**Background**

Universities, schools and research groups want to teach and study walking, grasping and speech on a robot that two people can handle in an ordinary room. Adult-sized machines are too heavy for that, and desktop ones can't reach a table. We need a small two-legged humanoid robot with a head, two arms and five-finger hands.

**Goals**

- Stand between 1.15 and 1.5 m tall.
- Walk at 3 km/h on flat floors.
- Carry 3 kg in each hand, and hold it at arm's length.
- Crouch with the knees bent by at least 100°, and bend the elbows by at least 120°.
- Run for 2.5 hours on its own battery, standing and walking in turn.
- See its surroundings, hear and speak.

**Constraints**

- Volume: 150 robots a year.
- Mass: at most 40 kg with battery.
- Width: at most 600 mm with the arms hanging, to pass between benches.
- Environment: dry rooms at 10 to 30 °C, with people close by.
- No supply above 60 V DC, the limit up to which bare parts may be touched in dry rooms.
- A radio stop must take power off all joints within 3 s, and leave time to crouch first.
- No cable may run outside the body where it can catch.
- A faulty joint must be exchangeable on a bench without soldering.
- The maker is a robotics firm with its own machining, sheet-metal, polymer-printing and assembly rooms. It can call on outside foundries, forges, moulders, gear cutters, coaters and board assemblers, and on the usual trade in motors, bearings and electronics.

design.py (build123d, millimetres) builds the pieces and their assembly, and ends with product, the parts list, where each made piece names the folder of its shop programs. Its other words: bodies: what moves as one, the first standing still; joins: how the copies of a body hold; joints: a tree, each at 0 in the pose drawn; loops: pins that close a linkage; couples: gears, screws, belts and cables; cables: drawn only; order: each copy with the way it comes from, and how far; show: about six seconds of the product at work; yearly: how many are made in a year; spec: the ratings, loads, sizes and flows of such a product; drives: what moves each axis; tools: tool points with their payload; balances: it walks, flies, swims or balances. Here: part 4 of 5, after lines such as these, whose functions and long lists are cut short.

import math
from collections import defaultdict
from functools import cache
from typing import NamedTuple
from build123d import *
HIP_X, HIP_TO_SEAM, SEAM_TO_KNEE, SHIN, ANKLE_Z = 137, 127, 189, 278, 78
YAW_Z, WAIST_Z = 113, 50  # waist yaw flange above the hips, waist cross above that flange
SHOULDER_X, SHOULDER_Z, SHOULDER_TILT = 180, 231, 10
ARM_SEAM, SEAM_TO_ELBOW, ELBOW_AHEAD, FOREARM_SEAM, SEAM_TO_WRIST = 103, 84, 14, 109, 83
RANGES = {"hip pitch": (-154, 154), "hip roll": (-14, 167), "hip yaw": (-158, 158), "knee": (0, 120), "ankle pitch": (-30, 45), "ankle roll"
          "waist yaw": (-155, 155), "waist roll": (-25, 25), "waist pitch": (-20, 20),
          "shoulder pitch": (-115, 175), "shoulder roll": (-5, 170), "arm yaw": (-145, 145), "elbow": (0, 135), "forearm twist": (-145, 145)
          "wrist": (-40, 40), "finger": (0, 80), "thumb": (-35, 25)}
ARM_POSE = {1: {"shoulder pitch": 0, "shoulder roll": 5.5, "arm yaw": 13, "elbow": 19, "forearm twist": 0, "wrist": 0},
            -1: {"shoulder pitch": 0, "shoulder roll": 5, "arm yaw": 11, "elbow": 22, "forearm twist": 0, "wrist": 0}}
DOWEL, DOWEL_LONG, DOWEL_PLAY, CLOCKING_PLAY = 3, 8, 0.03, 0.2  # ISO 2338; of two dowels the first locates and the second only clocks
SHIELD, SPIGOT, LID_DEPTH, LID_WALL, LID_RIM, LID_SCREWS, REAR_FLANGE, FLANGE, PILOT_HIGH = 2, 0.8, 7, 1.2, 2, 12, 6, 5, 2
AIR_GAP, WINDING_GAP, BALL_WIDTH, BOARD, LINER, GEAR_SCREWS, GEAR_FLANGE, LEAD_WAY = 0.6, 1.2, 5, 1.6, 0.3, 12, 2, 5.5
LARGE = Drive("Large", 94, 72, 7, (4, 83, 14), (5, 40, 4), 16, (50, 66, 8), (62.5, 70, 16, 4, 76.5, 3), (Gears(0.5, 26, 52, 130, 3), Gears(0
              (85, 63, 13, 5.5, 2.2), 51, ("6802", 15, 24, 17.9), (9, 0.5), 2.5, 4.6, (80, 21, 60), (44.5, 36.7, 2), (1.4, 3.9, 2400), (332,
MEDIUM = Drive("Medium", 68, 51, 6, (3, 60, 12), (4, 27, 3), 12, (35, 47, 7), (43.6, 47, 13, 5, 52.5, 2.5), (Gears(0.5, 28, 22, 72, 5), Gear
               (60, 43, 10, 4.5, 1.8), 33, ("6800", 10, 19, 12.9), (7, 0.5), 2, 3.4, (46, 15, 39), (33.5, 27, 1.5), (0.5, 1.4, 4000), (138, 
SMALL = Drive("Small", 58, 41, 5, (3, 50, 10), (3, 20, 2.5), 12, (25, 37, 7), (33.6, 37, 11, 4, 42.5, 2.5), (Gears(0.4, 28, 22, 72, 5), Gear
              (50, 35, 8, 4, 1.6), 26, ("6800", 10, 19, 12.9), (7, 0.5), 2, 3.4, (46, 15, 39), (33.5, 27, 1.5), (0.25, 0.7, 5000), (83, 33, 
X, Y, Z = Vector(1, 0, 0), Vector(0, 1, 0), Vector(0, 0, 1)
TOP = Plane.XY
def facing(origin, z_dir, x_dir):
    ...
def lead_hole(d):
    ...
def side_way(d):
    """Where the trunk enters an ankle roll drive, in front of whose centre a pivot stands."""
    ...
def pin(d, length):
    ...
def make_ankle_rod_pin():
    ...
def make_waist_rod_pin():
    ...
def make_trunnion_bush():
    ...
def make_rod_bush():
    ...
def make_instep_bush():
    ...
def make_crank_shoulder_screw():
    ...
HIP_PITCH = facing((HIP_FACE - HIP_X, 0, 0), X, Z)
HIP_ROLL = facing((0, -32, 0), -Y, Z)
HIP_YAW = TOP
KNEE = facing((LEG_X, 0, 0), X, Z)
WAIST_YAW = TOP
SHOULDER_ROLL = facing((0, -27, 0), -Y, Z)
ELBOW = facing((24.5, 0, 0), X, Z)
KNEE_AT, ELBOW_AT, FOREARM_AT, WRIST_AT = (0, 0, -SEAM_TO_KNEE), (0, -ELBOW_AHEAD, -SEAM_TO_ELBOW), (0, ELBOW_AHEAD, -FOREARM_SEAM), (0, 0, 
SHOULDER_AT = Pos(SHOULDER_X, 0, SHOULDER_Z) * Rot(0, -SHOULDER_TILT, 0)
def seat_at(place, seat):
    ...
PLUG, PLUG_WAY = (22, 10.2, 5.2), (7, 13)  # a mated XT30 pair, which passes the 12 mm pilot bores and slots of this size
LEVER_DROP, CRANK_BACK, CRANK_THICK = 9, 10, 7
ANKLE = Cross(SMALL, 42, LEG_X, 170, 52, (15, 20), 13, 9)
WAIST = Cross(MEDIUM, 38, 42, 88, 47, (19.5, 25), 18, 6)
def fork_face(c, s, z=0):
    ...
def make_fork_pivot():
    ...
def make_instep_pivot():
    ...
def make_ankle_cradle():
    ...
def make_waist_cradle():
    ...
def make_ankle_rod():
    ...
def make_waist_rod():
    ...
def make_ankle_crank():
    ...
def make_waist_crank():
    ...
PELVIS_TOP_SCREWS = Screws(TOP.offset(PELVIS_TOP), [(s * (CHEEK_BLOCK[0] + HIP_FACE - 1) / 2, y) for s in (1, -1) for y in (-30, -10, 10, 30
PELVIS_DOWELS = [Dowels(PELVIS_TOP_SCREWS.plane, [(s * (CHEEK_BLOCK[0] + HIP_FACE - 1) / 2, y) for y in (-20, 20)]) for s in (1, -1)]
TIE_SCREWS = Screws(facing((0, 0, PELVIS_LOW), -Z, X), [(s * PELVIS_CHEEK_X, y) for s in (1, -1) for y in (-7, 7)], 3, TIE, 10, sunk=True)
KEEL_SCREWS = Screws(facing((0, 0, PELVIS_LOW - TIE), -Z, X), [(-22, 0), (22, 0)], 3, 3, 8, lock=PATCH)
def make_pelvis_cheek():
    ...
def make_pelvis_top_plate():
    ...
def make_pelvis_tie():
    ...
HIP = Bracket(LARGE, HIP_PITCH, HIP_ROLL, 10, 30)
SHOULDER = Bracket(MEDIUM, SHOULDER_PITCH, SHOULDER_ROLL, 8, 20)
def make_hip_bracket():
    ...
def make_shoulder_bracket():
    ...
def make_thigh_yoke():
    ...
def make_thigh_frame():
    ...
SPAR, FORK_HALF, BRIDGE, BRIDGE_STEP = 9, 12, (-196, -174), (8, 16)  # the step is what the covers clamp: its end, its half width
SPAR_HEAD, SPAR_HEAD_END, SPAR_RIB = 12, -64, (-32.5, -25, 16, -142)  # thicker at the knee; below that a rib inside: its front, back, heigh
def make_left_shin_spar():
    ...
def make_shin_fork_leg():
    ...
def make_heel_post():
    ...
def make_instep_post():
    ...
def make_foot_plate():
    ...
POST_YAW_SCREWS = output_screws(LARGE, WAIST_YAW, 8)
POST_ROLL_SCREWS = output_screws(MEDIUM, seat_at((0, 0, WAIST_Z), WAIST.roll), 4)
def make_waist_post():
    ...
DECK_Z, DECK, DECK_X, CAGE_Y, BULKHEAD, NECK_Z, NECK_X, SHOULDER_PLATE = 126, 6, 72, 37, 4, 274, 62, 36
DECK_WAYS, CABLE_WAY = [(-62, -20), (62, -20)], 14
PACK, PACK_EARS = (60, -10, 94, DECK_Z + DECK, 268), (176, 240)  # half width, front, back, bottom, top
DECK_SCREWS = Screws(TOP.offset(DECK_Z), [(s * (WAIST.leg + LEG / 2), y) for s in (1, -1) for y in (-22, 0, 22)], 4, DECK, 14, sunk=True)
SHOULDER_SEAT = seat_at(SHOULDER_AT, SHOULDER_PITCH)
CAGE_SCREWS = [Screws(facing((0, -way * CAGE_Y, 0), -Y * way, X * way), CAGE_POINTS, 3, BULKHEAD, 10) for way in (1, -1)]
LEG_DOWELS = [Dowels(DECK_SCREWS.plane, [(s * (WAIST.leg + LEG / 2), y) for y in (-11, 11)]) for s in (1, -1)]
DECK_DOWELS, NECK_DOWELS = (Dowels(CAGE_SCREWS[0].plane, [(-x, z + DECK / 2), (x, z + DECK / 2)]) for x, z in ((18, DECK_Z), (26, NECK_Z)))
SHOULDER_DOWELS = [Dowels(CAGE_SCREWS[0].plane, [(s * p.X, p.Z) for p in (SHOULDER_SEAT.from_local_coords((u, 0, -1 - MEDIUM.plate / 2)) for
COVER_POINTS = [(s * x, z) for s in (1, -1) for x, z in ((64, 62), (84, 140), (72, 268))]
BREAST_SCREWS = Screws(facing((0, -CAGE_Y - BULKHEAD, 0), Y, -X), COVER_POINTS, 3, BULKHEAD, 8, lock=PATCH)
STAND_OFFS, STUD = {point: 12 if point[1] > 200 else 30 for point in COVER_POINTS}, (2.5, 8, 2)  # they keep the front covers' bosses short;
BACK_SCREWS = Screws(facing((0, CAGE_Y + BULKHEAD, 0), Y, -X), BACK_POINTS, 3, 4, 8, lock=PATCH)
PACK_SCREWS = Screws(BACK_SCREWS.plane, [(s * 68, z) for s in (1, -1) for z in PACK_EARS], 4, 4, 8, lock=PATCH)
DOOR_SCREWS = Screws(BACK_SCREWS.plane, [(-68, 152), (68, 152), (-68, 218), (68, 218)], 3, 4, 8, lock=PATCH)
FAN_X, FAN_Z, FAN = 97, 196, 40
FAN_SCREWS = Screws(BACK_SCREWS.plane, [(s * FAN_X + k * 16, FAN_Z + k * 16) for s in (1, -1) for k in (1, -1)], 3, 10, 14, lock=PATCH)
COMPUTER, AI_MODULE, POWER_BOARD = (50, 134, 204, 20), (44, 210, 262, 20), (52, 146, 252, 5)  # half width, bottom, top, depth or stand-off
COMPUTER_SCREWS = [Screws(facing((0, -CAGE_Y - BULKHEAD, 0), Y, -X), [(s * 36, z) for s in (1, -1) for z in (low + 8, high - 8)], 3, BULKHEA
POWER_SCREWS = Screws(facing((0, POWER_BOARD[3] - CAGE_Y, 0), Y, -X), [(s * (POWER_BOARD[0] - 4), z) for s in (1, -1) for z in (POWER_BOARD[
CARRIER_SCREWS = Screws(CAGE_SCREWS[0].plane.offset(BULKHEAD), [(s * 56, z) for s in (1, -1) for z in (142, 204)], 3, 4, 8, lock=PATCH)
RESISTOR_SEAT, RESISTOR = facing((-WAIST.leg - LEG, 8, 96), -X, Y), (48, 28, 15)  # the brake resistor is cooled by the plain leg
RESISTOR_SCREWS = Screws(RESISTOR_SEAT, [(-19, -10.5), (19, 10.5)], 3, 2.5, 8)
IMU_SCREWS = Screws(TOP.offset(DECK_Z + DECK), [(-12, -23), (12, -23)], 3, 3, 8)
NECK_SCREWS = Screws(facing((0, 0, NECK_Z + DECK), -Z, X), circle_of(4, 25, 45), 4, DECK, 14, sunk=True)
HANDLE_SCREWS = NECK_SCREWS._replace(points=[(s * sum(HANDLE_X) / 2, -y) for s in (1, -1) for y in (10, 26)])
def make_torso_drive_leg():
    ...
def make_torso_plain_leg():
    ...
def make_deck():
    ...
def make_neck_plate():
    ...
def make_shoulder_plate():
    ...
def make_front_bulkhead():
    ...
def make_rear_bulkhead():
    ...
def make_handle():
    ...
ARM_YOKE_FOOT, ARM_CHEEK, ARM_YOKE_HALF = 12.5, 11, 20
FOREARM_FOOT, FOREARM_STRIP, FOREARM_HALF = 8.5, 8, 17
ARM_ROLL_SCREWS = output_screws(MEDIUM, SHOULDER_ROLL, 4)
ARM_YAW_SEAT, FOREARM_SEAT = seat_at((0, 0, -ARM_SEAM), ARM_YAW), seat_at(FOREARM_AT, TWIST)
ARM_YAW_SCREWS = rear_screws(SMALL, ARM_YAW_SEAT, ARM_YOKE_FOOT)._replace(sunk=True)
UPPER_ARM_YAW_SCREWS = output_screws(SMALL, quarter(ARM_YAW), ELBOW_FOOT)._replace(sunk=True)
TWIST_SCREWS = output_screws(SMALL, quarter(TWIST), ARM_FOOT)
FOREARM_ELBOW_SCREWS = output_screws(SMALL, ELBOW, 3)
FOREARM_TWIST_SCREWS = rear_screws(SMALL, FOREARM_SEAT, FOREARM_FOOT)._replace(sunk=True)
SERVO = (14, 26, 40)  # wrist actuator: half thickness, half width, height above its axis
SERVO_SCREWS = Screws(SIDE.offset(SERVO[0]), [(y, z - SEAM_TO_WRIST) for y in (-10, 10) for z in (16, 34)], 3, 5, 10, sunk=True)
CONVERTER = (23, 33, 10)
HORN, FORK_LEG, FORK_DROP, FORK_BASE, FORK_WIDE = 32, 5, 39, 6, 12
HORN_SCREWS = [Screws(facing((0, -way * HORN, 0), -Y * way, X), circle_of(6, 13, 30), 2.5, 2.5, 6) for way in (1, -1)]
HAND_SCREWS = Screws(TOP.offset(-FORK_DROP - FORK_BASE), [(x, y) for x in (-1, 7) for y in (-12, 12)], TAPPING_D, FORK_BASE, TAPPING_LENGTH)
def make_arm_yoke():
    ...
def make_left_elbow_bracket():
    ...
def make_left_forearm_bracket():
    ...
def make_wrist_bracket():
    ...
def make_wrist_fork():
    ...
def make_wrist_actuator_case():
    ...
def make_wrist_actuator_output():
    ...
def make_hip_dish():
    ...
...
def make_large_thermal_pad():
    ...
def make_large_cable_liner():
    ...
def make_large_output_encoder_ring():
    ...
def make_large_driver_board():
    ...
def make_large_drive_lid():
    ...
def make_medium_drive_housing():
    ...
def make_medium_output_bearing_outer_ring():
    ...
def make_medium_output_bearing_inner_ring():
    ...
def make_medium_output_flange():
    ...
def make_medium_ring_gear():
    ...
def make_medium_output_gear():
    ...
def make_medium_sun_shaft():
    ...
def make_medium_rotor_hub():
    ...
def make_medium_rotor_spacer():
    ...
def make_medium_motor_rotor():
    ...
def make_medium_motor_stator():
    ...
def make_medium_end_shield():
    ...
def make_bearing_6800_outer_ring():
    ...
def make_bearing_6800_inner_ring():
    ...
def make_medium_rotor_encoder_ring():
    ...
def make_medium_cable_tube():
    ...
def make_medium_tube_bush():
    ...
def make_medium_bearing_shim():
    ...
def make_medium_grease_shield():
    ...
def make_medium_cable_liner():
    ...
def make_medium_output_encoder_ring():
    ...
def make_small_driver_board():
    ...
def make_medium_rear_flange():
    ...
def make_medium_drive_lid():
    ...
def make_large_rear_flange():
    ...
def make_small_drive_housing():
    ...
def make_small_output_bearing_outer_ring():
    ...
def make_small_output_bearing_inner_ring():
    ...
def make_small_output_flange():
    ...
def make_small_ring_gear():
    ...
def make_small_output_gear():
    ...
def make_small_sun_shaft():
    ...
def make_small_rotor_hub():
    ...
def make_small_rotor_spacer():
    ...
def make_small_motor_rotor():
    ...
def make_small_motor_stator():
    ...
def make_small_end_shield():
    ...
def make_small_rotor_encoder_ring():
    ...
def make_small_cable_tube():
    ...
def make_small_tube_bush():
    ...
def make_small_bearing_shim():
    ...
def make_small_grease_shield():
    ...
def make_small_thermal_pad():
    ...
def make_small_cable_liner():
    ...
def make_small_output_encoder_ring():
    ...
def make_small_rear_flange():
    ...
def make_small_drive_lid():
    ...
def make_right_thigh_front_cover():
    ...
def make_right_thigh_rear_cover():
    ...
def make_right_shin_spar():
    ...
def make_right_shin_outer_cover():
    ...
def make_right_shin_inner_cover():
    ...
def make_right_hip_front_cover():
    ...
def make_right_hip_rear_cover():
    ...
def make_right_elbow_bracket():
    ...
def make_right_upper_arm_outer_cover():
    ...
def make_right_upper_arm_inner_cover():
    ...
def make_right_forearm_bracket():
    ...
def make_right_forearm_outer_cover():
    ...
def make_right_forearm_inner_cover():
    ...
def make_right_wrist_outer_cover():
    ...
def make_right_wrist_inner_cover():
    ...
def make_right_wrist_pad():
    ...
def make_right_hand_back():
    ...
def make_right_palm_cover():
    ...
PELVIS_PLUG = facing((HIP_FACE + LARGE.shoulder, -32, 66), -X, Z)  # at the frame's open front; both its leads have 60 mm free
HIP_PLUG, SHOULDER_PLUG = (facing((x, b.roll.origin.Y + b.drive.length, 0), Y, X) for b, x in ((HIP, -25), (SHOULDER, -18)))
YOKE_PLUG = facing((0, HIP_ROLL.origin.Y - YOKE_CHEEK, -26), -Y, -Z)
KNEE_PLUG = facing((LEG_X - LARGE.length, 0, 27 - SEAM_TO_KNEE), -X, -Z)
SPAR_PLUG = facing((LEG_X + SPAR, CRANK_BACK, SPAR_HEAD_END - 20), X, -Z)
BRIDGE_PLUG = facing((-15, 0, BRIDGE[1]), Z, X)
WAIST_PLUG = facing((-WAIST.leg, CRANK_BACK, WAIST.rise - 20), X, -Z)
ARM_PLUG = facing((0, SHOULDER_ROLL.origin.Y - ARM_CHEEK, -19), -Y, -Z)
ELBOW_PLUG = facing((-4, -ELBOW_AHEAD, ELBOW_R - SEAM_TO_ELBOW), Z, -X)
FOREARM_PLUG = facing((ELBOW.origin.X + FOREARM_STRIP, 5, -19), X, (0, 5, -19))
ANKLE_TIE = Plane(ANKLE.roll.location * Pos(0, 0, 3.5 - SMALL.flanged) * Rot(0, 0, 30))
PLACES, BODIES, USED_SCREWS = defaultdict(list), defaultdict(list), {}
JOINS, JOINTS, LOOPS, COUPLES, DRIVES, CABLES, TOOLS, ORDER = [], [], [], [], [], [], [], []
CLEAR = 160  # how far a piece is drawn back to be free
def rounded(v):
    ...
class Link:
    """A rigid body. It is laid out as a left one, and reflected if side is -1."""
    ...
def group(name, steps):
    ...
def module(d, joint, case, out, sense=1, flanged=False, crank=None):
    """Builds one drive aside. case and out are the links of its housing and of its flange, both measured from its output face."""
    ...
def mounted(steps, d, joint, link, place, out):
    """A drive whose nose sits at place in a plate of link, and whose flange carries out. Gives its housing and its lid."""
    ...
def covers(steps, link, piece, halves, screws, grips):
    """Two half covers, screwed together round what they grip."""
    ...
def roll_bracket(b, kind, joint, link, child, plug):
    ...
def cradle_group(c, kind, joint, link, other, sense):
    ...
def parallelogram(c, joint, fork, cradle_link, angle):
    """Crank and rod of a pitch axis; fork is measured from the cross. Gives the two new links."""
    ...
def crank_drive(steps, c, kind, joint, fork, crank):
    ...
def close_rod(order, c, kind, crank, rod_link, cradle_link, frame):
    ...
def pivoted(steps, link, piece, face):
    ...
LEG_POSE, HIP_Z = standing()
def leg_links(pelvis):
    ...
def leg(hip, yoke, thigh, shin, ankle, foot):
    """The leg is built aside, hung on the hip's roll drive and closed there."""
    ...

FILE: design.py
def arm_links(torso):
    pose = ARM_POSE[torso.side]
    shoulder = torso.axis("shoulder pitch", "shoulder", SHOULDER_AT, -X, pose)
    yoke = shoulder.axis("shoulder roll", "arm yoke", Rot(0, SHOULDER_TILT, 0), -Y, pose)
    upper = yoke.axis("arm yaw", "upper arm", (0, 0, -ARM_SEAM), Z, pose)
    forearm = upper.axis("elbow", "forearm", ELBOW_AT, -X, pose)
    wrist = forearm.axis("forearm twist", "wrist", FOREARM_AT, Z, pose)
    return shoulder, yoke, upper, forearm, wrist, wrist.axis("wrist", "hand", WRIST_AT, Y, pose)


def twist_group(link, piece, twin, joint, seat, child, screws):
    steps = []
    frame = link.fit(steps, piece, twin=twin)
    drive, shell, _ = module(SMALL, joint, link.within(seat), child, -1, True)
    link.bring(steps, drive, -Z)
    link.screw(steps, screws)
    return group(f"{link.name} group", steps), shell, frame

def digit_group(hand, joint, seat, angle, limits, curls):
    """A finger on its actuator; seat is the actuator's place. Both hands take the same fingers, so the right ones lie the other way round."""
    case, steps, across = hand.within(seat), [], Y * hand.side
    finger = case.hinge(joint, joint, (0, 0, 0), Y, angle, limits)
    motor, shaft = case.bring(steps, [case.put("Finger actuator case"), finger.put("Finger actuator shaft")], Z)
    if curls:
        tip = finger.hinge(f"{joint} tip", f"{joint} tip", (0, 0, -PHALANX), Y, TIP_BEND)
        slot = sum(LINK_SLOT) / 2
        link = case.hinge(f"{joint} link", f"{joint} link", Vector(LINK_ROOT[0], 0, LINK_ROOT[1]) - across * slot, Y)
        LOOPS.append({"between": [link.name, tip.name], "at": link.point(LINK_RUN), "axis": link.way(Y)})
        end, jointed = [], []
        pad = tip.fit(end, "Fingertip")
        link.fit(end, "Finger link", -LINK_RUN.normalized(), facing(across * -LINK_THICK / 2, Y, LINK_RUN.cross(Y)).location, "z", 20)
        tip.fit(end, "Finger link pin", across, facing((LINK_END[0], -4, LINK_END[1]), Y, X).location, travel=15, glue=pad)
        bone = finger.fit(jointed, "Finger phalanx")
        finger.bring(jointed, group(f"{tip.name} group", end), -Z, 50)
        finger.fit(jointed, "Fingertip pin", across, facing((0, -7, -PHALANX), Y, X).location, travel=20, glue=bone)
        finger.bring(steps, group(f"{finger.name} bones", jointed), -across, 30)
    else:
        bone = finger.fit(steps, "Thumb", -across, travel=30)
    JOINS.append([bone, shaft, "glue"])  # the dog carries the torque
    DRIVES.append({"joint": finger.name, "by": [motor, shaft], "rated": 0.4, "peak": 0.8, "speed": 120, "brake": True})  # no brake, but a worm that locks itself
    return motor, group(f"{finger.name} group", steps)


def hand_group(hand):
    """The actuators are laid into the open back and plugged to its board. The cover clamps them, and comes off with two screws."""
    steps, motors = [], []
    back = hand.fit(steps, "Left hand back")
    hand.fit(steps, "Hand board", -X, HAND_BOARD_SCREWS.plane.location, twin="x", travel=60)
    hand.screw(steps, HAND_BOARD_SCREWS)
    digits = [(f"{name} finger", Pos(*at), FINGER_POSE, RANGES["finger"], True) for name, at in zip(("index", "middle", "ring", "little"), KNUCKLES)]
    for digit in (*digits, ("thumb", THUMB_CASE, THUMB_SPREAD - 90, [end + THUMB_SPREAD - 90 for end in RANGES["thumb"]], False)):
        motor, built = digit_group(hand, *digit)
        hand.bring(steps, built, -X, 60)
        motors.append(motor)
    cover = hand.put("Left palm cover")
    steps.append({"put": [cover], "path": [hand.way(-X * (CASE_EAR[0] + 0.3)), hand.way(Y * 90)]})
    JOINS.extend([motor, cover, "clamp"] for motor in motors)
    hand.screw(steps, PALM_SCREWS)
    hand.fit(steps, "Wrist fork", Z)
    hand.screw(steps, HAND_SCREWS)
    TOOLS.append({"on": back, "at": hand.point((-5, 0, -100)), "payload_kg": 3})
    return group(f"{hand.name} group", steps)


def arm(shoulder, yoke, upper, forearm, wrist, hand):
    """The arm is built aside, hung on the shoulder's roll drive and closed there."""
    built, yaw_shell, yoke_frame = twist_group(yoke, "Arm yoke", "x", "arm yaw", ARM_YAW_SEAT, upper.within(UPPER_ARM_YAW_SCREWS.plane), ARM_YAW_SCREWS)
    limb = [{"put": [built]}]
    upper_frame = upper.fit(limb, "Left elbow bracket", -Z)
    upper.screw(limb, UPPER_ARM_YAW_SCREWS)
    elbow_shell, _ = mounted(limb, SMALL, "elbow", upper, seat_at(ELBOW_AT, ELBOW), forearm.within(ELBOW))
    upper.plug(limb, ELBOW_PLUG, upper.fit(limb, "Elbow barrel", -X, seat_at(ELBOW_AT, ELBOW).location, glue=elbow_shell, travel=60), -X)
    covers(limb, upper, "Left upper arm {} cover", ("outer", "inner"), UPPER_ARM_SCREWS, upper_frame)
    built, twist_shell, forearm_frame = twist_group(forearm, "Left forearm bracket", "x", "forearm twist", FOREARM_SEAT, wrist.within(TWIST_SCREWS.plane), FOREARM_TWIST_SCREWS)
    forearm.bring(limb, built, X)
    forearm.screw(limb, FOREARM_ELBOW_SCREWS)
    forearm.plug(limb, FOREARM_PLUG, forearm_frame)
    covers(limb, forearm, "Left forearm {} cover", ("outer", "inner"), FOREARM_SCREWS, twist_shell)
    wrist_frame = wrist.fit(limb, "Wrist bracket", -Z)
    wrist.screw(limb, TWIST_SCREWS)
    servo = wrist.bring(limb, [wrist.put("Wrist actuator case", Pos(*WRIST_AT)), hand.put("Wrist actuator output")], -Z)
    DRIVES.append({"joint": wrist.name, "by": servo, "rated": 4, "peak": 10, "speed": 300, "brake": False})
    wrist.screw(limb, SERVO_SCREWS)
    wrist.fit(limb, "Hand converter", -X, Pos(0, 0, SERVO[2] - SEAM_TO_WRIST), glue=servo[0])
    outer = covers(limb, wrist, "Left wrist {} cover", ("outer", "inner"), WRIST_COVER_SCREWS, wrist_frame)
    wrist.fit(limb, "Left wrist pad", X, glue=outer)
    hand.bring(limb, hand_group(hand), -Z)
    hand.screw(limb, *HORN_SCREWS)

    roll_bracket(SHOULDER, "Shoulder", "shoulder roll", shoulder, yoke, SHOULDER_PLUG)
    yoke.bring(ORDER, group(f"{yoke.hand}arm", limb), -Y, 2 * CLEAR)
    yoke.screw(ORDER, ARM_ROLL_SCREWS)
    yoke.plug(ORDER, ARM_PLUG, yoke_frame)
    covers(ORDER, yoke, "Left shoulder {} cover", ("front", "rear"), SHOULDER_COVER_SCREWS, yaw_shell)


def sided(link):
    """A link of the trunk, as its left and its right half."""
    views = [Link("", link.frame, side) for side in (1, -1)]
    for view in views:
        view.name = link.name
    return views


def head_group(torso):
    head, steps = torso.within(Pos(0, 0, HEAD_Z)), []
    plate = head.fit(steps, "Head plate")
    post = torso.fit(steps, "Neck post", -Z)
    head.screw(steps, HEAD_SCREWS)
    head.fit(steps, "Cable bush", Z, Pos(0, 0, HEAD_PLATE_Z + HEAD_PLATE), travel=30, glue=plate)
    inner = []
    stand = head.fit(inner, "Camera bracket")
    eyes = head.fit(inner, "Head stereo camera", -Y)
    head.screw(inner, HEAD_CAMERA_SCREWS)
    head.fit(inner, "Head light bar", -Y, Pos(0, HEAD_LIGHT_Y, HEAD_LIGHT[1]), glue=stand)
    ears = head.fit(inner, "Microphone array", Z, Pos(0, 0, MICROPHONE_Z), glue=stand)
    for device, seat in ((eyes, HEAD_CAMERA_PORT), (ears, MICROPHONE_PORT.shift_origin(MICROPHONE_PORT.origin + Z * MICROPHONE_Z))):
        head.fit(inner, "USB plug", Y, seat.location, travel=20, press=device)
    head.bring(steps, group("head sensors", inner), Z)
    head.screw(steps, CAMERA_POST_SCREWS)
    inner = []
    visor = head.fit(inner, "Visor")
    head.fit(inner, "Visor bracket", Y, glue=visor)
    head.fit(inner, "Head light guide", VISOR_PULL, travel=30, glue=visor)
    head.bring(steps, group("visor", inner), -Y, 250)
    head.screw(steps, VISOR_SCREWS)
    head.fit(steps, "Rear head shell", Y)
    head.screw(steps, NAPE_SCREWS)
    torso.fit(steps, "Neck collar", -Z, glue=post)
    inner = []
    torso.dowel(inner, NECK_DOWELS, torso.fit(inner, "Neck plate"))
    torso.fit(inner, "Handle")
    torso.screw(inner, HANDLE_SCREWS)
    torso.bring(steps, group("neck plate", inner), -Z)
    torso.screw(steps, NECK_SCREWS)
    return group("head", steps)


def chest_electronics(torso):
    steps = []
    torso.fit(steps, "Front bulkhead")
    for piece, screws in zip(("Main computer", "Vision computer"), COMPUTER_SCREWS):
        torso.fit(steps, piece, -Y)
        torso.screw(steps, screws)
    torso.bring(steps, [torso.put("Board spacer", POWER_SCREWS.plane.location * Pos(x, y)) for x, y in POWER_SCREWS.points], Y)
    torso.fit(steps, "Power board", Y, POWER_SCREWS.plane.location)
    torso.screw(steps, POWER_SCREWS)
    torso.bring(ORDER, group("front bulkhead", steps), -Y)


def chest_sensors(torso):
    steps = []
    holder = torso.fit(steps, "Sensor carrier")
    torso.fit(steps, "Chest depth camera", -Y)
    torso.screw(steps, CAMERA_SCREWS)
    for (x, z), face in zip(PORTS, SONAR_FACES):
        torso.fit(steps, "Ultrasonic sensor", -Y, facing((x, SONAR[1] - face, z), -Y, X).location, glue=holder)
    rim = facing((0, CARRIER_Y + 3, SPEAKER_Z), -Y, -X).location
    gasket, *_ = torso.bring(steps, [torso.put(f"Speaker {piece}", rim) for piece in ("gasket", "basket", "cone", "terminals")], Y)
    JOINS.append([gasket, holder, "glue"])
    torso.fit(steps, "Chest light bar", -Y, Pos(0, CARRIER_Y, LIGHT_BAR[1]), glue=holder)
    torso.bring(ORDER, group("chest sensors", steps), -Y)
    torso.screw(ORDER, CARRIER_SCREWS)


def front_cover(torso, piece, way, points):
    steps = []
    cover = torso.fit(steps, piece)
    for point in points:
        torso.fit(steps, "Long stand-off" if STAND_OFFS[point] > 20 else "Short stand-off", Y, BREAST_SCREWS.plane.location * Pos(*point), travel=60)
    torso.bring(ORDER, group(piece.lower(), steps), way)
    return cover


def robot():
    pelvis = Link("pelvis", Pos(0, 0, HIP_Z))
    post = pelvis.axis("waist yaw", "waist post", (0, 0, YAW_Z), Z, {})
    waist = post.axis("waist roll", "waist cradle", (0, 0, WAIST_Z), Y, {})
    torso = waist.axis("waist pitch", "torso", (0, 0, 0), X, {})
    legs, arms = [leg_links(view) for view in sided(pelvis)], [arm_links(view) for view in sided(torso)]

    halves = []
    for view, links in zip(sided(pelvis), legs):
        steps = []
        cheek = view.fit(steps, "Pelvis cheek")
        view.dowel(steps, PELVIS_DOWELS[0], cheek)
        mounted(steps, LARGE, "hip pitch", view, seat_at((HIP_X, 0, 0), HIP_PITCH), links[0].within(HIP.screws.plane))
        halves.append((cheek, group(f"{view.hand}pelvis cheek", steps)))
    steps = []
    pelvis.fit(steps, "Pelvis top plate")
    mounted(steps, LARGE, "waist yaw", pelvis, seat_at((0, 0, YAW_Z), WAIST_YAW), post.within(WAIST_YAW))
    ORDER.append({"put": [group("pelvis top", steps)]})
    for view, (_, built) in zip(sided(pelvis), halves):
        view.hook(ORDER, built, -Z, X)
    pelvis.screw(ORDER, PELVIS_TOP_SCREWS)
    for view, (cheek, _) in zip(sided(pelvis), halves):
        view.plug(ORDER, PELVIS_PLUG, cheek, -Y)
    pelvis.fit(ORDER, "Pelvis tie", -Z)
    pelvis.screw(ORDER, TIE_SCREWS)
    pelvis.fit(ORDER, "Pelvis centre cover", -Z)
    pelvis.screw(ORDER, KEEL_SCREWS)
    front = covers(ORDER, pelvis, "Pelvis {} cover", ("front", "rear"), PELVIS_SCREWS, cheek)

    post.fit(ORDER, "Waist post")
    post.screw(ORDER, POST_YAW_SCREWS)
    frame, cradled = cradle_group(WAIST, "Waist", "waist roll", waist, post.within(Pos(0, 0, WAIST_Z)), -1)
    waist.bring(ORDER, cradled, -Y)
    post.screw(ORDER, POST_ROLL_SCREWS)
    crank, rod_link = parallelogram(WAIST, "waist pitch", torso, waist, 0)
    for s, piece, dowels in zip((1, -1), ("Torso drive leg", "Torso plain leg"), LEG_DOWELS):
        steps = []
        fork_leg = torso.fit(steps, piece)
        torso.dowel(steps, dowels, fork_leg)
        pivoted(steps, torso, "Fork pivot", fork_face(WAIST, s))
        if s > 0:
            crank_drive(steps, WAIST, "Waist", "waist pitch", torso, crank)
        else:
            torso.plug(steps, WAIST_PLUG, fork_leg)
            torso.fit(steps, "Brake resistor", -X, RESISTOR_SEAT.location)
            torso.screw(steps, RESISTOR_SCREWS)
        torso.bring(ORDER, group(piece.lower(), steps), X * s)
    close_rod(ORDER, WAIST, "Waist", crank, rod_link, waist, frame)
    pelvis.fit(ORDER, "Waist sleeve", Z, travel=260, glue=front)  # it stands still here, but is soft and gives way where the turned belt leans on it
    deck = torso.fit(ORDER, "Deck")
    torso.screw(ORDER, DECK_SCREWS)
    torso.dowel(ORDER, DECK_DOWELS, deck)
    for x, y in DECK_WAYS:
        torso.fit(ORDER, "Cable bush", Z, Pos(x, y, DECK_Z + DECK), travel=30, glue=deck)
    torso.fit(ORDER, "Inertial unit")
    torso.screw(ORDER, IMU_SCREWS)
    torso.fit(ORDER, "Stop receiver", Z, Pos(STOP_X, -23, DECK_Z + DECK), glue=deck)  # by foam tape, and its aerial isn't drawn
    chest_electronics(torso)
    for view, links in zip(sided(torso), arms):
        steps = []
        view.dowel(steps, SHOULDER_DOWELS[0], view.fit(steps, "Shoulder plate", place=SHOULDER_SEAT.location))
        mounted(steps, MEDIUM, "shoulder pitch", view, SHOULDER_SEAT, links[0].within(SHOULDER.screws.plane))
        view.hook(ORDER, group(f"{view.hand}shoulder plate", steps), Y, X)
    torso.hook(ORDER, head_group(torso), Y, Z)
    torso.screw(ORDER, CAGE_SCREWS[0])
    torso.fit(ORDER, "Rear bulkhead", Y)
    torso.screw(ORDER, CAGE_SCREWS[1])
    torso.bring(ORDER, [torso.put("Fan", FAN_SCREWS.plane.location * Pos(s * FAN_X, FAN_Z)) for s in (1, -1)], Y)
    torso.screw(ORDER, FAN_SCREWS)
    chest_sensors(torso)
    for device, seat in CHEST_PORTS:
        torso.fit(ORDER, "USB plug", seat.z_dir, seat.location, travel=20, press=f"{device}-1")
    chest = front_cover(torso, "Chest cover", -Y - Z * 0.22, [p for p in COVER_POINTS if p[1] > BAND_PEAK])
    band = front_cover(torso, "Belt front cover", -Y, [p for p in COVER_POINTS if p[1] < BAND_Z])
    torso.screw(ORDER, BREAST_SCREWS)
    torso.fit(ORDER, "Chest light guide", -Y, glue=band)
    torso.fit(ORDER, "Sensor window", -Y, glue=chest)
    torso.fit(ORDER, "Belt rear cover", Y)
    torso.fit(ORDER, "Back cover", Y)
    torso.screw(ORDER, BACK_SCREWS)
    for links in legs:
        leg(*links)
    for links in arms:
        arm(*links)
    torso.fit(ORDER, "Battery pack", Y)
    torso.screw(ORDER, PACK_SCREWS)
    torso.fit(ORDER, "Battery door", Y)
    torso.screw(ORDER, DOOR_SCREWS)
    torso_harness(waist, torso)
    for *views, links in zip(sided(torso), sided(post), sided(pelvis), legs):
        leg_harness(*views, *links)
    for view, links in zip(sided(torso), arms):
        arm_harness(view, *links)


# ---- Harness: a trunk of two loose power cores and a CAN FD pair runs through the hollow drives of each limb
# Each drive is built with its own length of trunk: that is threaded through the tube, welded to the flat drop on the board's pads, and only then given a keyed plug at each end.
# So a drive is plugged to its neighbours outside its housing, and comes out by two plugs. The other leads, but for the CORE and battery ones, are one jacket round all their cores. A tie holds each lead at both ends of its loop across a joint; only the ankle's is drawn
LEG_CORE, ARM_CORE, CAN_PAIR = 2.1, 1.7, 0.85  # 1.5 mm2 and 1 mm2 in FEP for 200 C, across; the pair's share of that
FEED, ETHERNET, HAND_LEAD, SIGNAL, FINE, FLAT, CORE = 5.5, 3.8, 3, 2.5, 1.5, 1.2, 1.2  # cables, across; the flat drop has two 1.5 mm2 strips and the pair
PAIR = (-1.5, 1.5)  # two single cores side by side
SOCKET_Y, SOCKETS = POWER_BOARD[3] + BOARD + PLUG[2] / 2 - CAGE_Y, {"leg": 162, "waist": 177, "arm": 192}  # on both side edges of the power board; the right waist one, of the other gender, feeds the brake resistor
COMPUTER_LEADS, FAN_LEAD_Z, BATTERY_Z = ((12, 168), (-9, 182), (-12, 214)), 204, 240  # the main computer's supply, its CAN and serial lines, the vision computer's supply


def stops_of(runs):
    """Each run is a link, and the points that a cable passes on it with its way there."""
    return [(link.name, Vector(link.point(p)), Vector(link.way(Vector(way).normalized()))) for link, *stops in runs for p, way in stops]


def cable(d, *runs):
    CABLES.append({"d": d, "finish": "black rubber", "through": [[name, rounded(p), rounded(way)] for name, p, way in stops_of(runs)]})


def trunk(core, top, *runs, pair_ends=None):
    """Two cores side by side and the pair on them, which starts on the side that top points to. With pair_ends the pair leaves them before their last stop."""
    strands, top = [], Vector(runs[0][0].way(top))
    stops = stops_of(runs)
    for (name, p, way), (_, _, before) in zip(stops, (stops[0], *stops)):
        top = (top - (before + way) * top.dot(way) / (1 + before.dot(way))).normalized()
        strands.append([[name, rounded(p + (top.cross(way) * u + top * v) * core), rounded(way)] for u, v in ((0.51, -0.27), (-0.51, -0.27), (0, 0.52))])
    for k, (d, finish) in enumerate(((core, "red rubber"), (core, "black rubber"), (round(CAN_PAIR * core, 1), "grey rubber"))):
        CABLES.append({"d": d, "finish": finish, "through": [stop[k] for stop in strands]})
    if pair_ends:
        CABLES[-1]["through"][-1:] = [[name, rounded(p), rounded(way)] for name, p, way in stops_of([pair_ends])]


def through(d, link, seat, outward, off=0):
    """Along a drive's cable tube; outward is toward its flange."""
    stops = [(seat.from_local_coords((off, 0, z)), seat.z_dir * (1 if outward else -1)) for z in (d.tube_end + 1, PILOT_HIGH - 1)]
    return (link, *(stops if outward else stops[::-1]))


def into(plug):
    return plug.from_local_coords((-PLUG[0] / 2, 0, PLUG[2] / 2)), plug.x_dir


def out_of(plug):
    return plug.from_local_coords((PLUG[0] / 2, 0, PLUG[2] / 2)), plug.x_dir


def from_socket(name):
    return [((POWER_BOARD[0] + x, SOCKET_Y, SOCKETS[name]), X) for x in (-1, 9)]


def drive_leads(d, case, drop):
    """The flat drop from the trunk to the driver board's pads, and the three phase leads."""
    under, (x, _), face = d.tube_end - 1.2, lead_hole(d), d.board_face
    if drop:
        cable(FLAT, (case, ((1.5, 0, under), X), ((d.board[1] / 2, 0, under), X), ((*side_way(d), face - FLAT / 2), X)))
    cable(d.leads, (case, ((x, 0, d.rear + SPIGOT + WINDING_GAP), -Z), ((x, 0, face - 1), -Z)))


def leg_harness(torso, post, pelvis, hip, yoke, thigh, shin, ankle, foot):
    calf, knee, (x, y), slot = ANKLE.rise - SHIN, -SEAM_TO_KNEE, DECK_WAYS[1], 2.5
    start, way = into(PELVIS_PLUG)
    # Across the waist the trunk loops from beside the roll axis to the end of the pitch axis, where their distance changes by 6 %
    trunk(LEG_CORE, X, (pelvis, (start, -way), ((44, -34, 42), -X), ((14, -31, 41), Y * 0.5 - X), ((slot, -13, 40), Y), ((1.6, 0, 52), Z)), through(LARGE, pelvis, TOP.offset(YAW_Z), True, 0.78 * LEG_CORE),
          (post, ((1.6, 0, 3), Z), ((6.5, 9, 11.6), X * 0.58 + Y), ((20, 29, 11), X + Y * 0.8), ((32, 41, 22), Z), ((24, 43, WAIST_Z - 9), Z), ((29, 44, WAIST_Z + 2), X + Y * 0.3 + Z * 0.4)),
          (torso, ((58, -4, 0), -Y - X * 0.3), ((56, -19, 14), Z), ((x, y - 2, 50), Z), ((x + 1, y - 3, 100), Z), ((x + 1, y - 3, DECK_Z + DECK), Z), ((x + 7.5, SOCKET_Y + 1, SOCKETS["leg"] - 8.5), Z), *((p, -way) for p, way in from_socket("leg")[::-1])))
    trunk(LEG_CORE, X, (pelvis, out_of(PELVIS_PLUG), ((50, -35, 85), -X), ((42, -39, 76), -Z), ((28, -44, 44), -Z - X * 0.6), ((slot, -38, 27), Y - Z * 0.6), ((slot, -9, 3), Y - Z * 0.6)), through(LARGE, hip, HIP_PITCH, True),
          (hip, ((-60, 0, 0), X), ((-51.5, 8.5, 0), Y), ((-51.5, 25, 0), Y), ((-43, 33.6, 0), X), into(HIP_PLUG)))
    trunk(LEG_CORE, Y, (hip, out_of(HIP_PLUG), ((-8, 33.6, 0), X)), through(LARGE, hip, HIP_ROLL, True), (yoke, ((0, -41, 0), -Y), ((0, -49, -8), -Z), into(YOKE_PLUG)))
    trunk(LEG_CORE, Y, (yoke, out_of(YOKE_PLUG), ((0, -48.6, -46), -Z), ((0, -25, -74), Y - Z * 0.6), ((0, 0, -108), -Z)), through(LARGE, thigh, HIP_YAW, False),
          (thigh, ((0, 0, -78), -Z), ((-29.6, 0, knee + 58), -Z), into(KNEE_PLUG)))
    trunk(LEG_CORE, X, (thigh, out_of(KNEE_PLUG), ((-29.8, 0, knee + 8), -Z)), through(LARGE, thigh, seat_at(KNEE_AT, KNEE), True),
          (shin, ((42, 0, 0), X), ((50.4, 0, -8.4), -Z), ((50.4, CRANK_BACK, SPAR_HEAD_END + 2), -Z), into(SPAR_PLUG)))
    trunk(LEG_CORE, X, (shin, out_of(SPAR_PLUG), ((48.2, CRANK_BACK, calf + 8), -Z), ((40.2, CRANK_BACK, calf), -X)), through(MEDIUM, shin, seat_at((0, CRANK_BACK, calf), ANKLE.pitch), True),
          (shin, ((-28, CRANK_BACK, calf), -X), ((-36, CRANK_BACK, calf - 8), -Z), ((-35, 0, BRIDGE[1] + 11.6), -Z), into(BRIDGE_PLUG)))
    pads = lambda z: (ANKLE.roll.from_local_coords((*side_way(SMALL), z)), Y)
    tied = lambda out, y: ANKLE_TIE.from_local_coords((SMALL.cup / 2 + LEG_CORE + out, 0, y))
    # Across the ankle it hangs in a loop from the fork leg to the roll drive, is tied round its cap, and only then turns back to the pads
    trunk(LEG_CORE, Z, (shin, out_of(BRIDGE_PLUG), ((5, -9, BRIDGE[1] + 3), -Y), ((5, -16, BRIDGE[1] + 3), -Y), ((5, -26, BRIDGE[1] - 7), -Z), ((5, -26, BRIDGE[0]), -Z), ((-14, -20, BRIDGE[0] - 9), Y * 0.3 - X), ((-33, 2, BRIDGE[0] - 4), Y)),
          (ankle, (tied(5.5, 8), -Y - ANKLE_TIE.x_dir * 0.6), (tied(0.3, 0), -Y), (tied(0.3, -5), -Y), ((7, -22, 21.5), -X - Z * 0.4), pads(-SMALL.flanged - 1), pads(SMALL.board_face)))


def arm_harness(torso, shoulder, yoke, upper, forearm, wrist, hand):
    elbow, top = Vector(ELBOW_AT), SERVO[2] - SEAM_TO_WRIST
    over_lid = lambda u, v, way: (SHOULDER_SEAT.from_local_coords((u, v, -MEDIUM.length - 3)), way)
    trunk(ARM_CORE, Y, (torso, *from_socket("arm"), over_lid(-5, 5, Y + Z)), through(MEDIUM, torso, SHOULDER_SEAT, True),
          (shoulder, ((-46, 0, 0), X), ((-39, 7, 0), Y), ((-37, 21, 0), Y + X * 0.1), into(SHOULDER_PLUG)))
    trunk(ARM_CORE, Y, (shoulder, out_of(SHOULDER_PLUG)), through(MEDIUM, shoulder, SHOULDER_ROLL, True), (yoke, ((0, -34.6, 0), -Y), into(ARM_PLUG)))
    foot = ARM_YAW_SCREWS.plane.origin.Z + ARM_YOKE_FOOT
    trunk(ARM_CORE, Y, (yoke, out_of(ARM_PLUG), ((0, -34, foot + 6.5), Y), ((0, -26, foot + 5.8), Y - Z * 0.3), ((0, -14, foot + 2), Y), ((0, -7, foot + 2), Y), ((0, 0, foot - 5), -Z)), through(SMALL, yoke, ARM_YAW_SEAT, True),
          (upper, ((0, 0, -20), -Z), ((13.5, -ELBOW_AHEAD + 4, -41.4), -Z), into(ELBOW_PLUG)))
    trunk(ARM_CORE, Z, (upper, out_of(ELBOW_PLUG), (elbow + (-22, 0, 31.6), -Z * 1.5 - X), (elbow + (-26.4, 0, 24.4), -Z * 1.5 - X), (elbow + (-28.6, 0, 7), -Z)), through(SMALL, upper, seat_at(ELBOW_AT, ELBOW), True),
          (forearm, ((ELBOW.origin.X + FOREARM_STRIP - 3.5, 0, 0), X), into(FOREARM_PLUG)))
    foot, outlet, ports = FOREARM_TWIST_SCREWS.plane.origin.Z + FOREARM_FOOT, top + CONVERTER[2], [(-6, s * 22, top) for s in (1, -1)]
    trunk(ARM_CORE, X, (forearm, out_of(FOREARM_PLUG), ((29, 11, foot + 7.5), -X - Z * 0.3), ((14, 13, foot + 2.4), -X), ((7, ELBOW_AHEAD, foot + 2), -X), ((0, ELBOW_AHEAD, foot - 5), -Z)), through(SMALL, forearm, FOREARM_SEAT, True),
          (wrist, ((0, 0, -9), -Z), ((0, 0, outlet), -Z)), pair_ends=(wrist, ((-4, 20, outlet + 2), -Z), (Vector(ports[0]) + X * 2.3, -Z)))
    cable(HAND_LEAD, (wrist, ((-6, 4, outlet), Z), ((-6, 13, outlet + 9), Y), ((-6, 22, outlet), -Z), (ports[0], -Z)))  # it shares a plug with the pair
    # From the actuator's second port the hand lead runs down its side, and loops from under its axis into the fork
    board = lambda u, v, w: HAND_BOARD_SCREWS.plane.from_local_coords((u * hand.side, v, BOARD + w))
    cable(HAND_LEAD, (wrist, (ports[1], Z), ((-15, -22, top + 9), -X), ((-24, -22, top), -Z), ((-16, -21, -SEAM_TO_WRIST), -Z), ((0, -23.5, -SEAM_TO_WRIST - SERVO[0] - 2), X - Y * 0.2)),
          (hand, ((0, 3.5, 2 - FORK_DROP), -Z), ((-1, 3.5, -FORK_DROP - 12), -Z), (board(0, HAND_BOARD[1], 2.2), -Z)))
    for (_, y, z), between, u in zip(KNUCKLES, (-20, -7.5, 8.8, 25), HAND_SOCKETS[::-1]):
        cable(FINE, (hand, (board(u * hand.side, 3.6 - HAND_BOARD[1], 6), -X), ((-9.5, (between + 6 - u) / 2, -85), Y * (between - 6 + u) / 6 - Z), ((-5, between, -91.5), X * 0.7 - Z), ((0, y, z + CASE_LONG), -Z)))
    cable(FINE, (hand, (board(0, 0.8, 6), -X), ((-10, 0, -73), -Y), ((-2, THUMB_AT[1] + CASE_HALF, THUMB_AT[2]), -Y)))

def torso_harness(waist, torso):
    board, bulkhead_face, head, (x, y) = POWER_BOARD[3] + BOARD - CAGE_Y, -CAGE_Y - BULKHEAD, lambda x, y, z: (x, y, z + HEAD_Z), DECK_WAYS[1]
    down = [*from_socket("waist"), ((x + 8, SOCKET_Y + 4, SOCKETS["waist"] - 10), -Z + Y * 0.4), ((x, y + 2.6, DECK_Z + DECK + 2), -Z), ((x, y + 2.6, DECK_Z - 2), -Z)]
    trunk(ARM_CORE, Y, (torso, *down, ((x, CRANK_BACK - 3, WAIST.rise + 11), -Z + Y * 0.5), ((50, CRANK_BACK, WAIST.rise), -X)), through(MEDIUM, torso, seat_at(WAIST.crank_at, WAIST.pitch), True),
          (torso, ((-31, CRANK_BACK, WAIST.rise), -X), into(WAIST_PLUG)))
    trunk(ARM_CORE, X, (torso, out_of(WAIST_PLUG), ((-30, -18, 42), -Z * 0.4 - Y + X * 0.4), ((-10, -37, 26), -Z + X * 0.5)), (waist, ((-3, -35, 9), -Z + X * 0.3), ((0, -27, 0), Y), ((0, WAIST.face + MEDIUM.tube_end - 1, 0), Y)))
    right, front = sided(torso)[1], RESISTOR_SEAT.origin.Y - RESISTOR[0] / 2
    for core in (-1.1, 1.1):  # brake resistor
        beside = [(Vector(p) + (Y if way is X else X) * core, way) for p, way in down]
        cable(LEG_CORE, (right, *beside, ((x - 5 + core, front - 10, RESISTOR_SEAT.origin.Z + 10), -Z), ((x - 5 + core, front, RESISTOR_SEAT.origin.Z), Y)))
    for x in (20, 27):
        cable(FEED, (torso, ((x, PACK[1], BATTERY_Z), -Y), ((x, board + 4, BATTERY_Z), -Y)))
    for x, z in COMPUTER_LEADS:  # from plugs on the power board's back, through the bulkhead's window
        cable(SIGNAL, (torso, ((x, board - BOARD, z), -Y), ((x, bulkhead_face, z), -Y)))
    cable(ETHERNET, (torso, ((COMPUTER[0], -48, 190), X), ((COMPUTER[0] + 17, -48, 207), Z), ((COMPUTER[0], -48, 224), -X), ((AI_MODULE[0], -48, 224), -X)))  # between the two computers
    for x in (0, STOP_X):  # inertial unit, stop receiver
        cable(FINE, (torso, ((x, -23, DECK_Z + DECK + 9), Z), ((x, board, 153), -Y)))
    behind = lambda port, way, at=Vector(): (at + port.origin + port.z_dir * USB_GRIP[2], port.z_dir * way)
    lift, window = Z * HEAD_Z, lambda s, z: ((s * 76, 2 + bulkhead_face, z), Y)
    ends = ((-3, -1, VISION_PORTS[0].origin.Z, [behind(VISION_PORTS[0], 1)], [behind(HEAD_CAMERA_PORT, -1, lift)]),
            (0, -1, VISION_PORTS[1].origin.Z, [behind(VISION_PORTS[1], 1)], [(head(0, 30, 88), Z), behind(MICROPHONE_PORT, -1, lift + Z * MICROPHONE_Z)]),
            (3, 1, 243, [((x, -50, 243), X) for x in (AI_MODULE[0], 62)], [(head(8, y, HEAD_LIGHT[1]), -Y) for y in (CAMERA_Y + 3, HEAD_LIGHT_Y)]))
    for x, s, z, start, end in ends:  # head camera, microphones, head light: from the vision computer's sides, through the bulkhead's side windows and up the neck
        lane = 4 * (x == 0)
        cable(SIGNAL, (torso, *start, window(s, z), ((s * 62, lane - 26, 258 - lane), Z * 0.5 - X * s), ((s * 16, lane - 20, 268), Y * 0.7 - X * s), ((x, -8, NECK_Z - 3.6), Y + Z * 0.4), ((x, 1, NECK_Z + 8), Z), (head(x, 0, 30), Z), *end))
    cable(SIGNAL, (torso, behind(CHEST_CAMERA_PORT, 1), ((-80, -62.5, CAMERA_Z), Y), behind(MAIN_PORT, -1)))
    for s in (1, -1):
        for core in PAIR:  # fans
            cable(CORE, (torso, ((s * 46, board + 6, FAN_LEAD_Z + core), Y), ((s * 54, -18.4, FAN_LEAD_Z + core), X * s), ((s * 64, -8, 199 + core), Y - Z * 0.6), ((s * 72, 16, 174 + core), Y + X * s * 0.3),
                         ((s * (FAN_X - 8), -bulkhead_face, FAN_Z - 10 + core), Y + Z * 0.4)))
    front, back = COMPUTER[3] - bulkhead_face, -CARRIER_Y - 3
    for (x, z), face, socket in zip(PORTS, SONAR_FACES, (184, 153)):  # ultrasonic sensors: behind the carrier to the main computer's side
        cable(FINE, (torso, ((x, SONAR[1] - face, z), Y), ((x, -back - 3, z), Y), ((x - 5, -front - 2, z), -X), ((-COMPUTER[0] - 2, -front - 2, socket), -X), ((-COMPUTER[0] - 8, -57, socket), Y), ((-COMPUTER[0], -51, socket), X)))
    for core in PAIR:  # speaker, chest light
        for x, y, z in ((core, 4.3 - back, SPEAKER_Z + 11), (core - 22, CARRIER_Y, LIGHT_BAR[1])):
            cable(CORE, (torso, ((x, y, z), Y), ((x, -52, z + 9), Z), ((x, -50, COMPUTER[1]), Z)))


robot()


def copies(piece, shape):
    return [place * shape for place in PLACES[piece]]


if __name__ == "__main__":
    assembly = Compound(children=[
        *copies("Large drive housing", make_large_drive_housing()),  # Large drive housing
        *copies("Large output bearing outer ring", make_large_output_bearing_outer_ring()),  # Large output bearing outer ring
        *copies("Large output bearing inner ring", make_large_output_bearing_inner_ring()),  # Large output bearing inner ring
        *copies("Large output flange", make_large_output_flange()),  # Large output flange
        *copies("Large ring gear", make_large_ring_gear()),  # Large ring gear
        *copies("Large planet carriers", make_large_planet_carriers()),  # Large planet carriers
        *copies("Large sun shaft", make_large_sun_shaft()),  # Large sun shaft
        *copies("Large rotor hub", make_large_rotor_hub()),  # Large rotor hub
        *copies("Large rotor spacer", make_large_rotor_spacer()),  # Large rotor spacer
        *copies("Large motor rotor", make_large_motor_rotor()),  # Large motor rotor
        *copies("Large motor stator", make_large_motor_stator()),  # Large motor stator
        *copies("Large end shield", make_large_end_shield()),  # Large end shield
        *copies("Bearing 6802 outer ring", make_bearing_6802_outer_ring()),  # Bearing 6802 outer ring
        *copies("Bearing 6802 inner ring", make_bearing_6802_inner_ring()),  # Bearing 6802 inner ring
        *copies("Large rotor encoder ring", make_large_rotor_encoder_ring()),  # Large rotor encoder ring
        *copies("Large cable tube", make_large_cable_tube()),  # Large cable tube
        *copies("Large tube bush", make_large_tube_bush()),  # Large tube bush
        *copies("Large bearing shim", make_large_bearing_shim()),  # Large bearing shim
        *copies("Large grease shield", make_large_grease_shield()),  # Large grease shield
        *copies("Large thermal pad", make_large_thermal_pad()),  # Large thermal pad
        *copies("Large cable liner", make_large_cable_liner()),  # Large cable liner
        *copies("Large output encoder ring", make_large_output_encoder_ring()),  # Large output encoder ring
        *copies("Large driver board", make_large_driver_board()),  # Large driver board
        *copies("Large drive lid", make_large_drive_lid()),  # Large drive lid
        *copies("Medium drive housing", make_medium_drive_housing()),  # Medium drive housing
        *copies("Medium output bearing outer ring", make_medium_output_bearing_outer_ring()),  # Medium output bearing outer ring
        *copies("Medium output bearing inner ring", make_medium_output_bearing_inner_ring()),  # Medium output bearing inner ring
        *copies("Medium output flange", make_medium_output_flange()),  # Medium output flange
        *copies("Medium ring gear", make_medium_ring_gear()),  # Medium ring gear
        *copies("Medium output gear", make_medium_output_gear()),  # Medium output gear
        *copies("Medium sun shaft", make_medium_sun_shaft()),  # Medium sun shaft
        *copies("Medium rotor hub", make_medium_rotor_hub()),  # Medium rotor hub
        *copies("Medium rotor spacer", make_medium_rotor_spacer()),  # Medium rotor spacer
        *copies("Medium motor rotor", make_medium_motor_rotor()),  # Medium motor rotor
        *copies("Medium motor stator", make_medium_motor_stator()),  # Medium motor stator
        *copies("Medium end shield", make_medium_end_shield()),  # Medium end shield
        *copies("Bearing 6800 outer ring", make_bearing_6800_outer_ring()),  # Bearing 6800 outer ring
        *copies("Bearing 6800 inner ring", make_bearing_6800_inner_ring()),  # Bearing 6800 inner ring
        *copies("Medium rotor encoder ring", make_medium_rotor_encoder_ring()),  # Medium rotor encoder ring
        *copies("Medium cable tube", make_medium_cable_tube()),  # Medium cable tube
        *copies("Medium tube bush", make_medium_tube_bush()),  # Medium tube bush
        *copies("Medium bearing shim", make_medium_bearing_shim()),  # Medium bearing shim
        *copies("Medium grease shield", make_medium_grease_shield()),  # Medium grease shield
        *copies("Medium cable liner", make_medium_cable_liner()),  # Medium cable liner
        *copies("Medium output encoder ring", make_medium_output_encoder_ring()),  # Medium output encoder ring
        *copies("Small driver board", make_small_driver_board()),  # Small driver board
        *copies("Medium rear flange", make_medium_rear_flange()),  # Medium rear flange
        *copies("Medium drive lid", make_medium_drive_lid()),  # Medium drive lid
        *copies("Large rear flange", make_large_rear_flange()),  # Large rear flange
        *copies("Small drive housing", make_small_drive_housing()),  # Small drive housing
        *copies("Small output bearing outer ring", make_small_output_bearing_outer_ring()),  # Small output bearing outer ring
        *copies("Small output bearing inner ring", make_small_output_bearing_inner_ring()),  # Small output bearing inner ring
        *copies("Small output flange", make_small_output_flange()),  # Small output flange
        *copies("Small ring gear", make_small_ring_gear()),  # Small ring gear
        *copies("Small output gear", make_small_output_gear()),  # Small output gear
        *copies("Small sun shaft", make_small_sun_shaft()),  # Small sun shaft
        *copies("Small rotor hub", make_small_rotor_hub()),  # Small rotor hub
        *copies("Small rotor spacer", make_small_rotor_spacer()),  # Small rotor spacer
        *copies("Small motor rotor", make_small_motor_rotor()),  # Small motor rotor
        *copies("Small motor stator", make_small_motor_stator()),  # Small motor stator
        *copies("Small end shield", make_small_end_shield()),  # Small end shield
        *copies("Small rotor encoder ring", make_small_rotor_encoder_ring()),  # Small rotor encoder ring
        *copies("Small cable tube", make_small_cable_tube()),  # Small cable tube
        *copies("Small tube bush", make_small_tube_bush()),  # Small tube bush
        *copies("Small bearing shim", make_small_bearing_shim()),  # Small bearing shim
        *copies("Small grease shield", make_small_grease_shield()),  # Small grease shield
        *copies("Small thermal pad", make_small_thermal_pad()),  # Small thermal pad
        *copies("Small cable liner", make_small_cable_liner()),  # Small cable liner
        *copies("Small output encoder ring", make_small_output_encoder_ring()),  # Small output encoder ring
        *copies("Small rear flange", make_small_rear_flange()),  # Small rear flange
        *copies("Small drive lid", make_small_drive_lid()),  # Small drive lid
        *copies("Pelvis cheek", make_pelvis_cheek()),  # Pelvis cheek
        *copies("Dowel 2x8", pin(2, DOWEL_LONG)),  # Dowel 2x8
        *copies("Dowel 2.5x8", pin(2.5, DOWEL_LONG)),  # Dowel 2.5x8
        *copies("Dowel 3x8", pin(3, DOWEL_LONG)),  # Dowel 3x8
        *copies("Dowel 4x8", pin(4, DOWEL_LONG)),  # Dowel 4x8
        *copies("Pelvis top plate", make_pelvis_top_plate()),  # Pelvis top plate
        *copies("Pelvis tie", make_pelvis_tie()),  # Pelvis tie
        *copies("Pelvis centre cover", make_pelvis_centre_cover()),  # Pelvis centre cover
        *copies("Pelvis front cover", make_pelvis_front_cover()),  # Pelvis front cover
        *copies("Pelvis rear cover", make_pelvis_rear_cover()),  # Pelvis rear cover
        *copies("Waist post", make_waist_post()),  # Waist post
        *copies("Waist cradle", make_waist_cradle()),  # Waist cradle
        *copies("Fork pivot", make_fork_pivot()),  # Fork pivot
        *copies("Torso drive leg", make_torso_drive_leg()),  # Torso drive leg
        *copies("Trunnion bush", make_trunnion_bush()),  # Trunnion bush
        *copies("Waist crank", make_waist_crank()),  # Waist crank
        *copies("Torso plain leg", make_torso_plain_leg()),  # Torso plain leg
        *copies("Waist rod", make_waist_rod()),  # Waist rod
        *copies("Rod bush", make_rod_bush()),  # Rod bush
        *copies("Crank shoulder screw, thread lock", make_crank_shoulder_screw()),  # Crank shoulder screw, thread lock
        *copies("Waist rod pin", make_waist_rod_pin()),  # Waist rod pin
        *copies("Waist sleeve", make_waist_sleeve()),  # Waist sleeve
        *copies("Deck", make_deck()),  # Deck
        *copies("Cable bush", make_cable_bush()),  # Cable bush
        *copies("Inertial unit", make_inertial_unit()),  # Inertial unit
        *copies("Stop receiver", make_stop_receiver()),  # Stop receiver
        *copies("Brake resistor", make_brake_resistor()),  # Brake resistor
        *copies("Hand converter", make_hand_converter()),  # Hand converter
        *copies("Trunk plug", make_trunk_plug()),  # Trunk plug
        *copies("Front bulkhead", make_front_bulkhead()),  # Front bulkhead
        *copies("Main computer", make_main_computer()),  # Main computer
        *copies("Vision computer", make_vision_computer()),  # Vision computer
        *copies("Board spacer", make_board_spacer()),  # Board spacer
        *copies("Power board", make_power_board()),  # Power board
        *copies("Shoulder plate", make_shoulder_plate()),  # Shoulder plate
        *copies("Head plate", make_head_plate()),  # Head plate
        *copies("Neck post", make_neck_post()),  # Neck post
        *copies("Camera bracket", make_camera_bracket()),  # Camera bracket
        *copies("Head stereo camera", make_head_stereo_camera()),  # Head stereo camera
        *copies("Head light bar", make_head_light_bar()),  # Head light bar
        *copies("Microphone array", make_microphone_array()),  # Microphone array
        *copies("Visor", make_visor()),  # Visor
        *copies("Visor bracket", make_visor_bracket()),  # Visor bracket
        *copies("Head light guide", make_head_light_guide()),  # Head light guide
        *copies("Rear head shell", make_rear_head_shell()),  # Rear head shell
        *copies("Neck collar", make_neck_collar()),  # Neck collar
        *copies("Neck plate", make_neck_plate()),  # Neck plate
        *copies("Handle", make_handle()),  # Handle
        *copies("Rear bulkhead", make_rear_bulkhead()),  # Rear bulkhead
        *copies("Fan", make_fan()),  # Fan
        *copies("Sensor carrier", make_sensor_carrier()),  # Sensor carrier
        *copies("Chest depth camera", make_chest_depth_camera()),  # Chest depth camera
        *copies("Ultrasonic sensor", make_ultrasonic_sensor()),  # Ultrasonic sensor
        *copies("Speaker gasket", make_speaker_gasket()),  # Speaker gasket
        *copies("Speaker basket", make_speaker_basket()),  # Speaker basket
        *copies("Speaker cone", make_speaker_cone()),  # Speaker cone
        *copies("Speaker terminals", make_speaker_terminals()),  # Speaker terminals
        *copies("Chest light bar", make_chest_light_bar()),  # Chest light bar
        *copies("Chest cover", make_chest_cover()),  # Chest cover
        *copies("Belt front cover", make_belt_front_cover()),  # Belt front cover
        *copies("Long stand-off", make_long_stand_off()),  # Long stand-off
        *copies("Short stand-off", make_short_stand_off()),  # Short stand-off
        *copies("USB plug", make_usb_plug()),  # USB plug
        *copies("Ankle cable tie", make_ankle_cable_tie()),  # Ankle cable tie
        *copies("Chest light guide", make_chest_light_guide()),  # Chest light guide
        *copies("Sensor window", make_sensor_window()),  # Sensor window
        *copies("Belt rear cover", make_belt_rear_cover()),  # Belt rear cover
        *copies("Back cover", make_back_cover()),  # Back cover
        *copies("Thigh yoke", make_thigh_yoke()),  # Thigh yoke
        *copies("Thigh frame", make_thigh_frame()),  # Thigh frame
        *copies("Knee barrel", make_knee_barrel()),  # Knee barrel
        *copies("Left thigh front cover", make_left_thigh_front_cover()),  # Left thigh front cover
        *copies("Left thigh rear cover", make_left_thigh_rear_cover()),  # Left thigh rear cover
        *copies("Knee pad", make_knee_pad()),  # Knee pad
        *copies("Left shin spar", make_left_shin_spar()),  # Left shin spar
        *copies("Ankle crank", make_ankle_crank()),  # Ankle crank
        *copies("Ankle cradle", make_ankle_cradle()),  # Ankle cradle
        *copies("Shin fork leg", make_shin_fork_leg()),  # Shin fork leg
        *copies("Ankle rod", make_ankle_rod()),  # Ankle rod
        *copies("Ankle rod pin", make_ankle_rod_pin()),  # Ankle rod pin
        *copies("Heel post", make_heel_post()),  # Heel post
        *copies("Instep post", make_instep_post()),  # Instep post
        *copies("Instep bush", make_instep_bush()),  # Instep bush
        *copies("Instep pivot", make_instep_pivot()),  # Instep pivot
        *copies("Left shin outer cover", make_left_shin_outer_cover()),  # Left shin outer cover
        *copies("Left shin inner cover", make_left_shin_inner_cover()),  # Left shin inner cover
        *copies("Shin pad", make_shin_pad()),  # Shin pad
        *copies("Midsole", make_midsole()),  # Midsole
        *copies("Foot plate", make_foot_plate()),  # Foot plate
        *copies("Shoe upper", make_shoe_upper()),  # Shoe upper
        *copies("Heel counter", make_heel_counter()),  # Heel counter
        *copies("Toe cap", make_toe_cap()),  # Toe cap
        *copies("Shoe strap left", make_shoe_strap_left()),  # Shoe strap left
        *copies("Shoe strap right", make_shoe_strap_right()),  # Shoe strap right
        *copies("Tread", make_tread()),  # Tread
        *copies("Hip bracket", make_hip_bracket()),  # Hip bracket
        *copies("Hip dish", make_hip_dish()),  # Hip dish
        *copies("Hip barrel", make_hip_barrel()),  # Hip barrel
        *copies("Hip tongue", make_hip_tongue()),  # Hip tongue
        *copies("Left hip front cover", make_left_hip_front_cover()),  # Left hip front cover
        *copies("Left hip rear cover", make_left_hip_rear_cover()),  # Left hip rear cover
        *copies("Right thigh front cover", make_right_thigh_front_cover()),  # Right thigh front cover
        *copies("Right thigh rear cover", make_right_thigh_rear_cover()),  # Right thigh rear cover
        *copies("Right shin spar", make_right_shin_spar()),  # Right shin spar
        *copies("Right shin outer cover", make_right_shin_outer_cover()),  # Right shin outer cover
        *copies("Right shin inner cover", make_right_shin_inner_cover()),  # Right shin inner cover
        *copies("Right hip front cover", make_right_hip_front_cover()),  # Right hip front cover
        *copies("Right hip rear cover", make_right_hip_rear_cover()),  # Right hip rear cover
        *copies("Arm yoke", make_arm_yoke()),  # Arm yoke
        *copies("Left elbow bracket", make_left_elbow_bracket()),  # Left elbow bracket
        *copies("Elbow barrel", make_elbow_barrel()),  # Elbow barrel
        *copies("Left upper arm outer cover", make_left_upper_arm_outer_cover()),  # Left upper arm outer cover
        *copies("Left upper arm inner cover", make_left_upper_arm_inner_cover()),  # Left upper arm inner cover
        *copies("Left forearm bracket", make_left_forearm_bracket()),  # Left forearm bracket
        *copies("Left forearm outer cover", make_left_forearm_outer_cover()),  # Left forearm outer cover
        *copies("Left forearm inner cover", make_left_forearm_inner_cover()),  # Left forearm inner cover
        *copies("Wrist bracket", make_wrist_bracket()),  # Wrist bracket
        *copies("Wrist actuator case", make_wrist_actuator_case()),  # Wrist actuator case
        *copies("Wrist actuator output", make_wrist_actuator_output()),  # Wrist actuator output
        *copies("Left wrist outer cover", make_left_wrist_outer_cover()),  # Left wrist outer cover
        *copies("Left wrist inner cover", make_left_wrist_inner_cover()),  # Left wrist inner cover
        *copies("Left wrist pad", make_left_wrist_pad()),  # Left wrist pad
        *copies("Left hand back", make_left_hand_back()),  # Left hand back
        *copies("Hand board", make_hand_board()),  # Hand board
        *copies("Left palm cover", make_left_palm_cover()),  # Left palm cover
        *copies("Finger actuator case", make_finger_actuator_case()),  # Finger actuator case
        *copies("Finger actuator shaft", make_finger_actuator_shaft()),  # Finger actuator shaft
        *copies("Fingertip", make_fingertip()),  # Fingertip
        *copies("Finger link", make_finger_link()),  # Finger link
        *copies("Finger link pin", make_finger_link_pin()),  # Finger link pin
        *copies("Finger phalanx", make_finger_phalanx()),  # Finger phalanx
        *copies("Fingertip pin", make_fingertip_pin()),  # Fingertip pin
        *copies("Thumb", make_thumb()),  # Thumb
        *copies("Wrist fork", make_wrist_fork()),  # Wrist fork
        *copies("Shoulder bracket", make_shoulder_bracket()),  # Shoulder bracket
        *copies("Shoulder dish", make_shoulder_dish()),  # Shoulder dish
        *copies("Shoulder barrel", make_shoulder_barrel()),  # Shoulder barrel
        *copies("Shoulder tongue", make_shoulder_tongue()),  # Shoulder tongue
        *copies("Left shoulder front cover", make_left_shoulder_front_cover()),  # Left shoulder front cover
        *copies("Left shoulder rear cover", make_left_shoulder_rear_cover()),  # Left shoulder rear cover
        *copies("Right elbow bracket", make_right_elbow_bracket()),  # Right elbow bracket
        *copies("Right upper arm outer cover", make_right_upper_arm_outer_cover()),  # Right upper arm outer cover
        *copies("Right upper arm inner cover", make_right_upper_arm_inner_cover()),  # Right upper arm inner cover
        *copies("Right forearm bracket", make_right_forearm_bracket()),  # Right forearm bracket
        *copies("Right forearm outer cover", make_right_forearm_outer_cover()),  # Right forearm outer cover
        *copies("Right forearm inner cover", make_right_forearm_inner_cover()),  # Right forearm inner cover
        *copies("Right wrist outer cover", make_right_wrist_outer_cover()),  # Right wrist outer cover
        *copies("Right wrist inner cover", make_right_wrist_inner_cover()),  # Right wrist inner cover
        *copies("Right wrist pad", make_right_wrist_pad()),  # Right wrist pad
        *copies("Right hand back", make_right_hand_back()),  # Right hand back
        *copies("Right palm cover", make_right_palm_cover()),  # Right palm cover
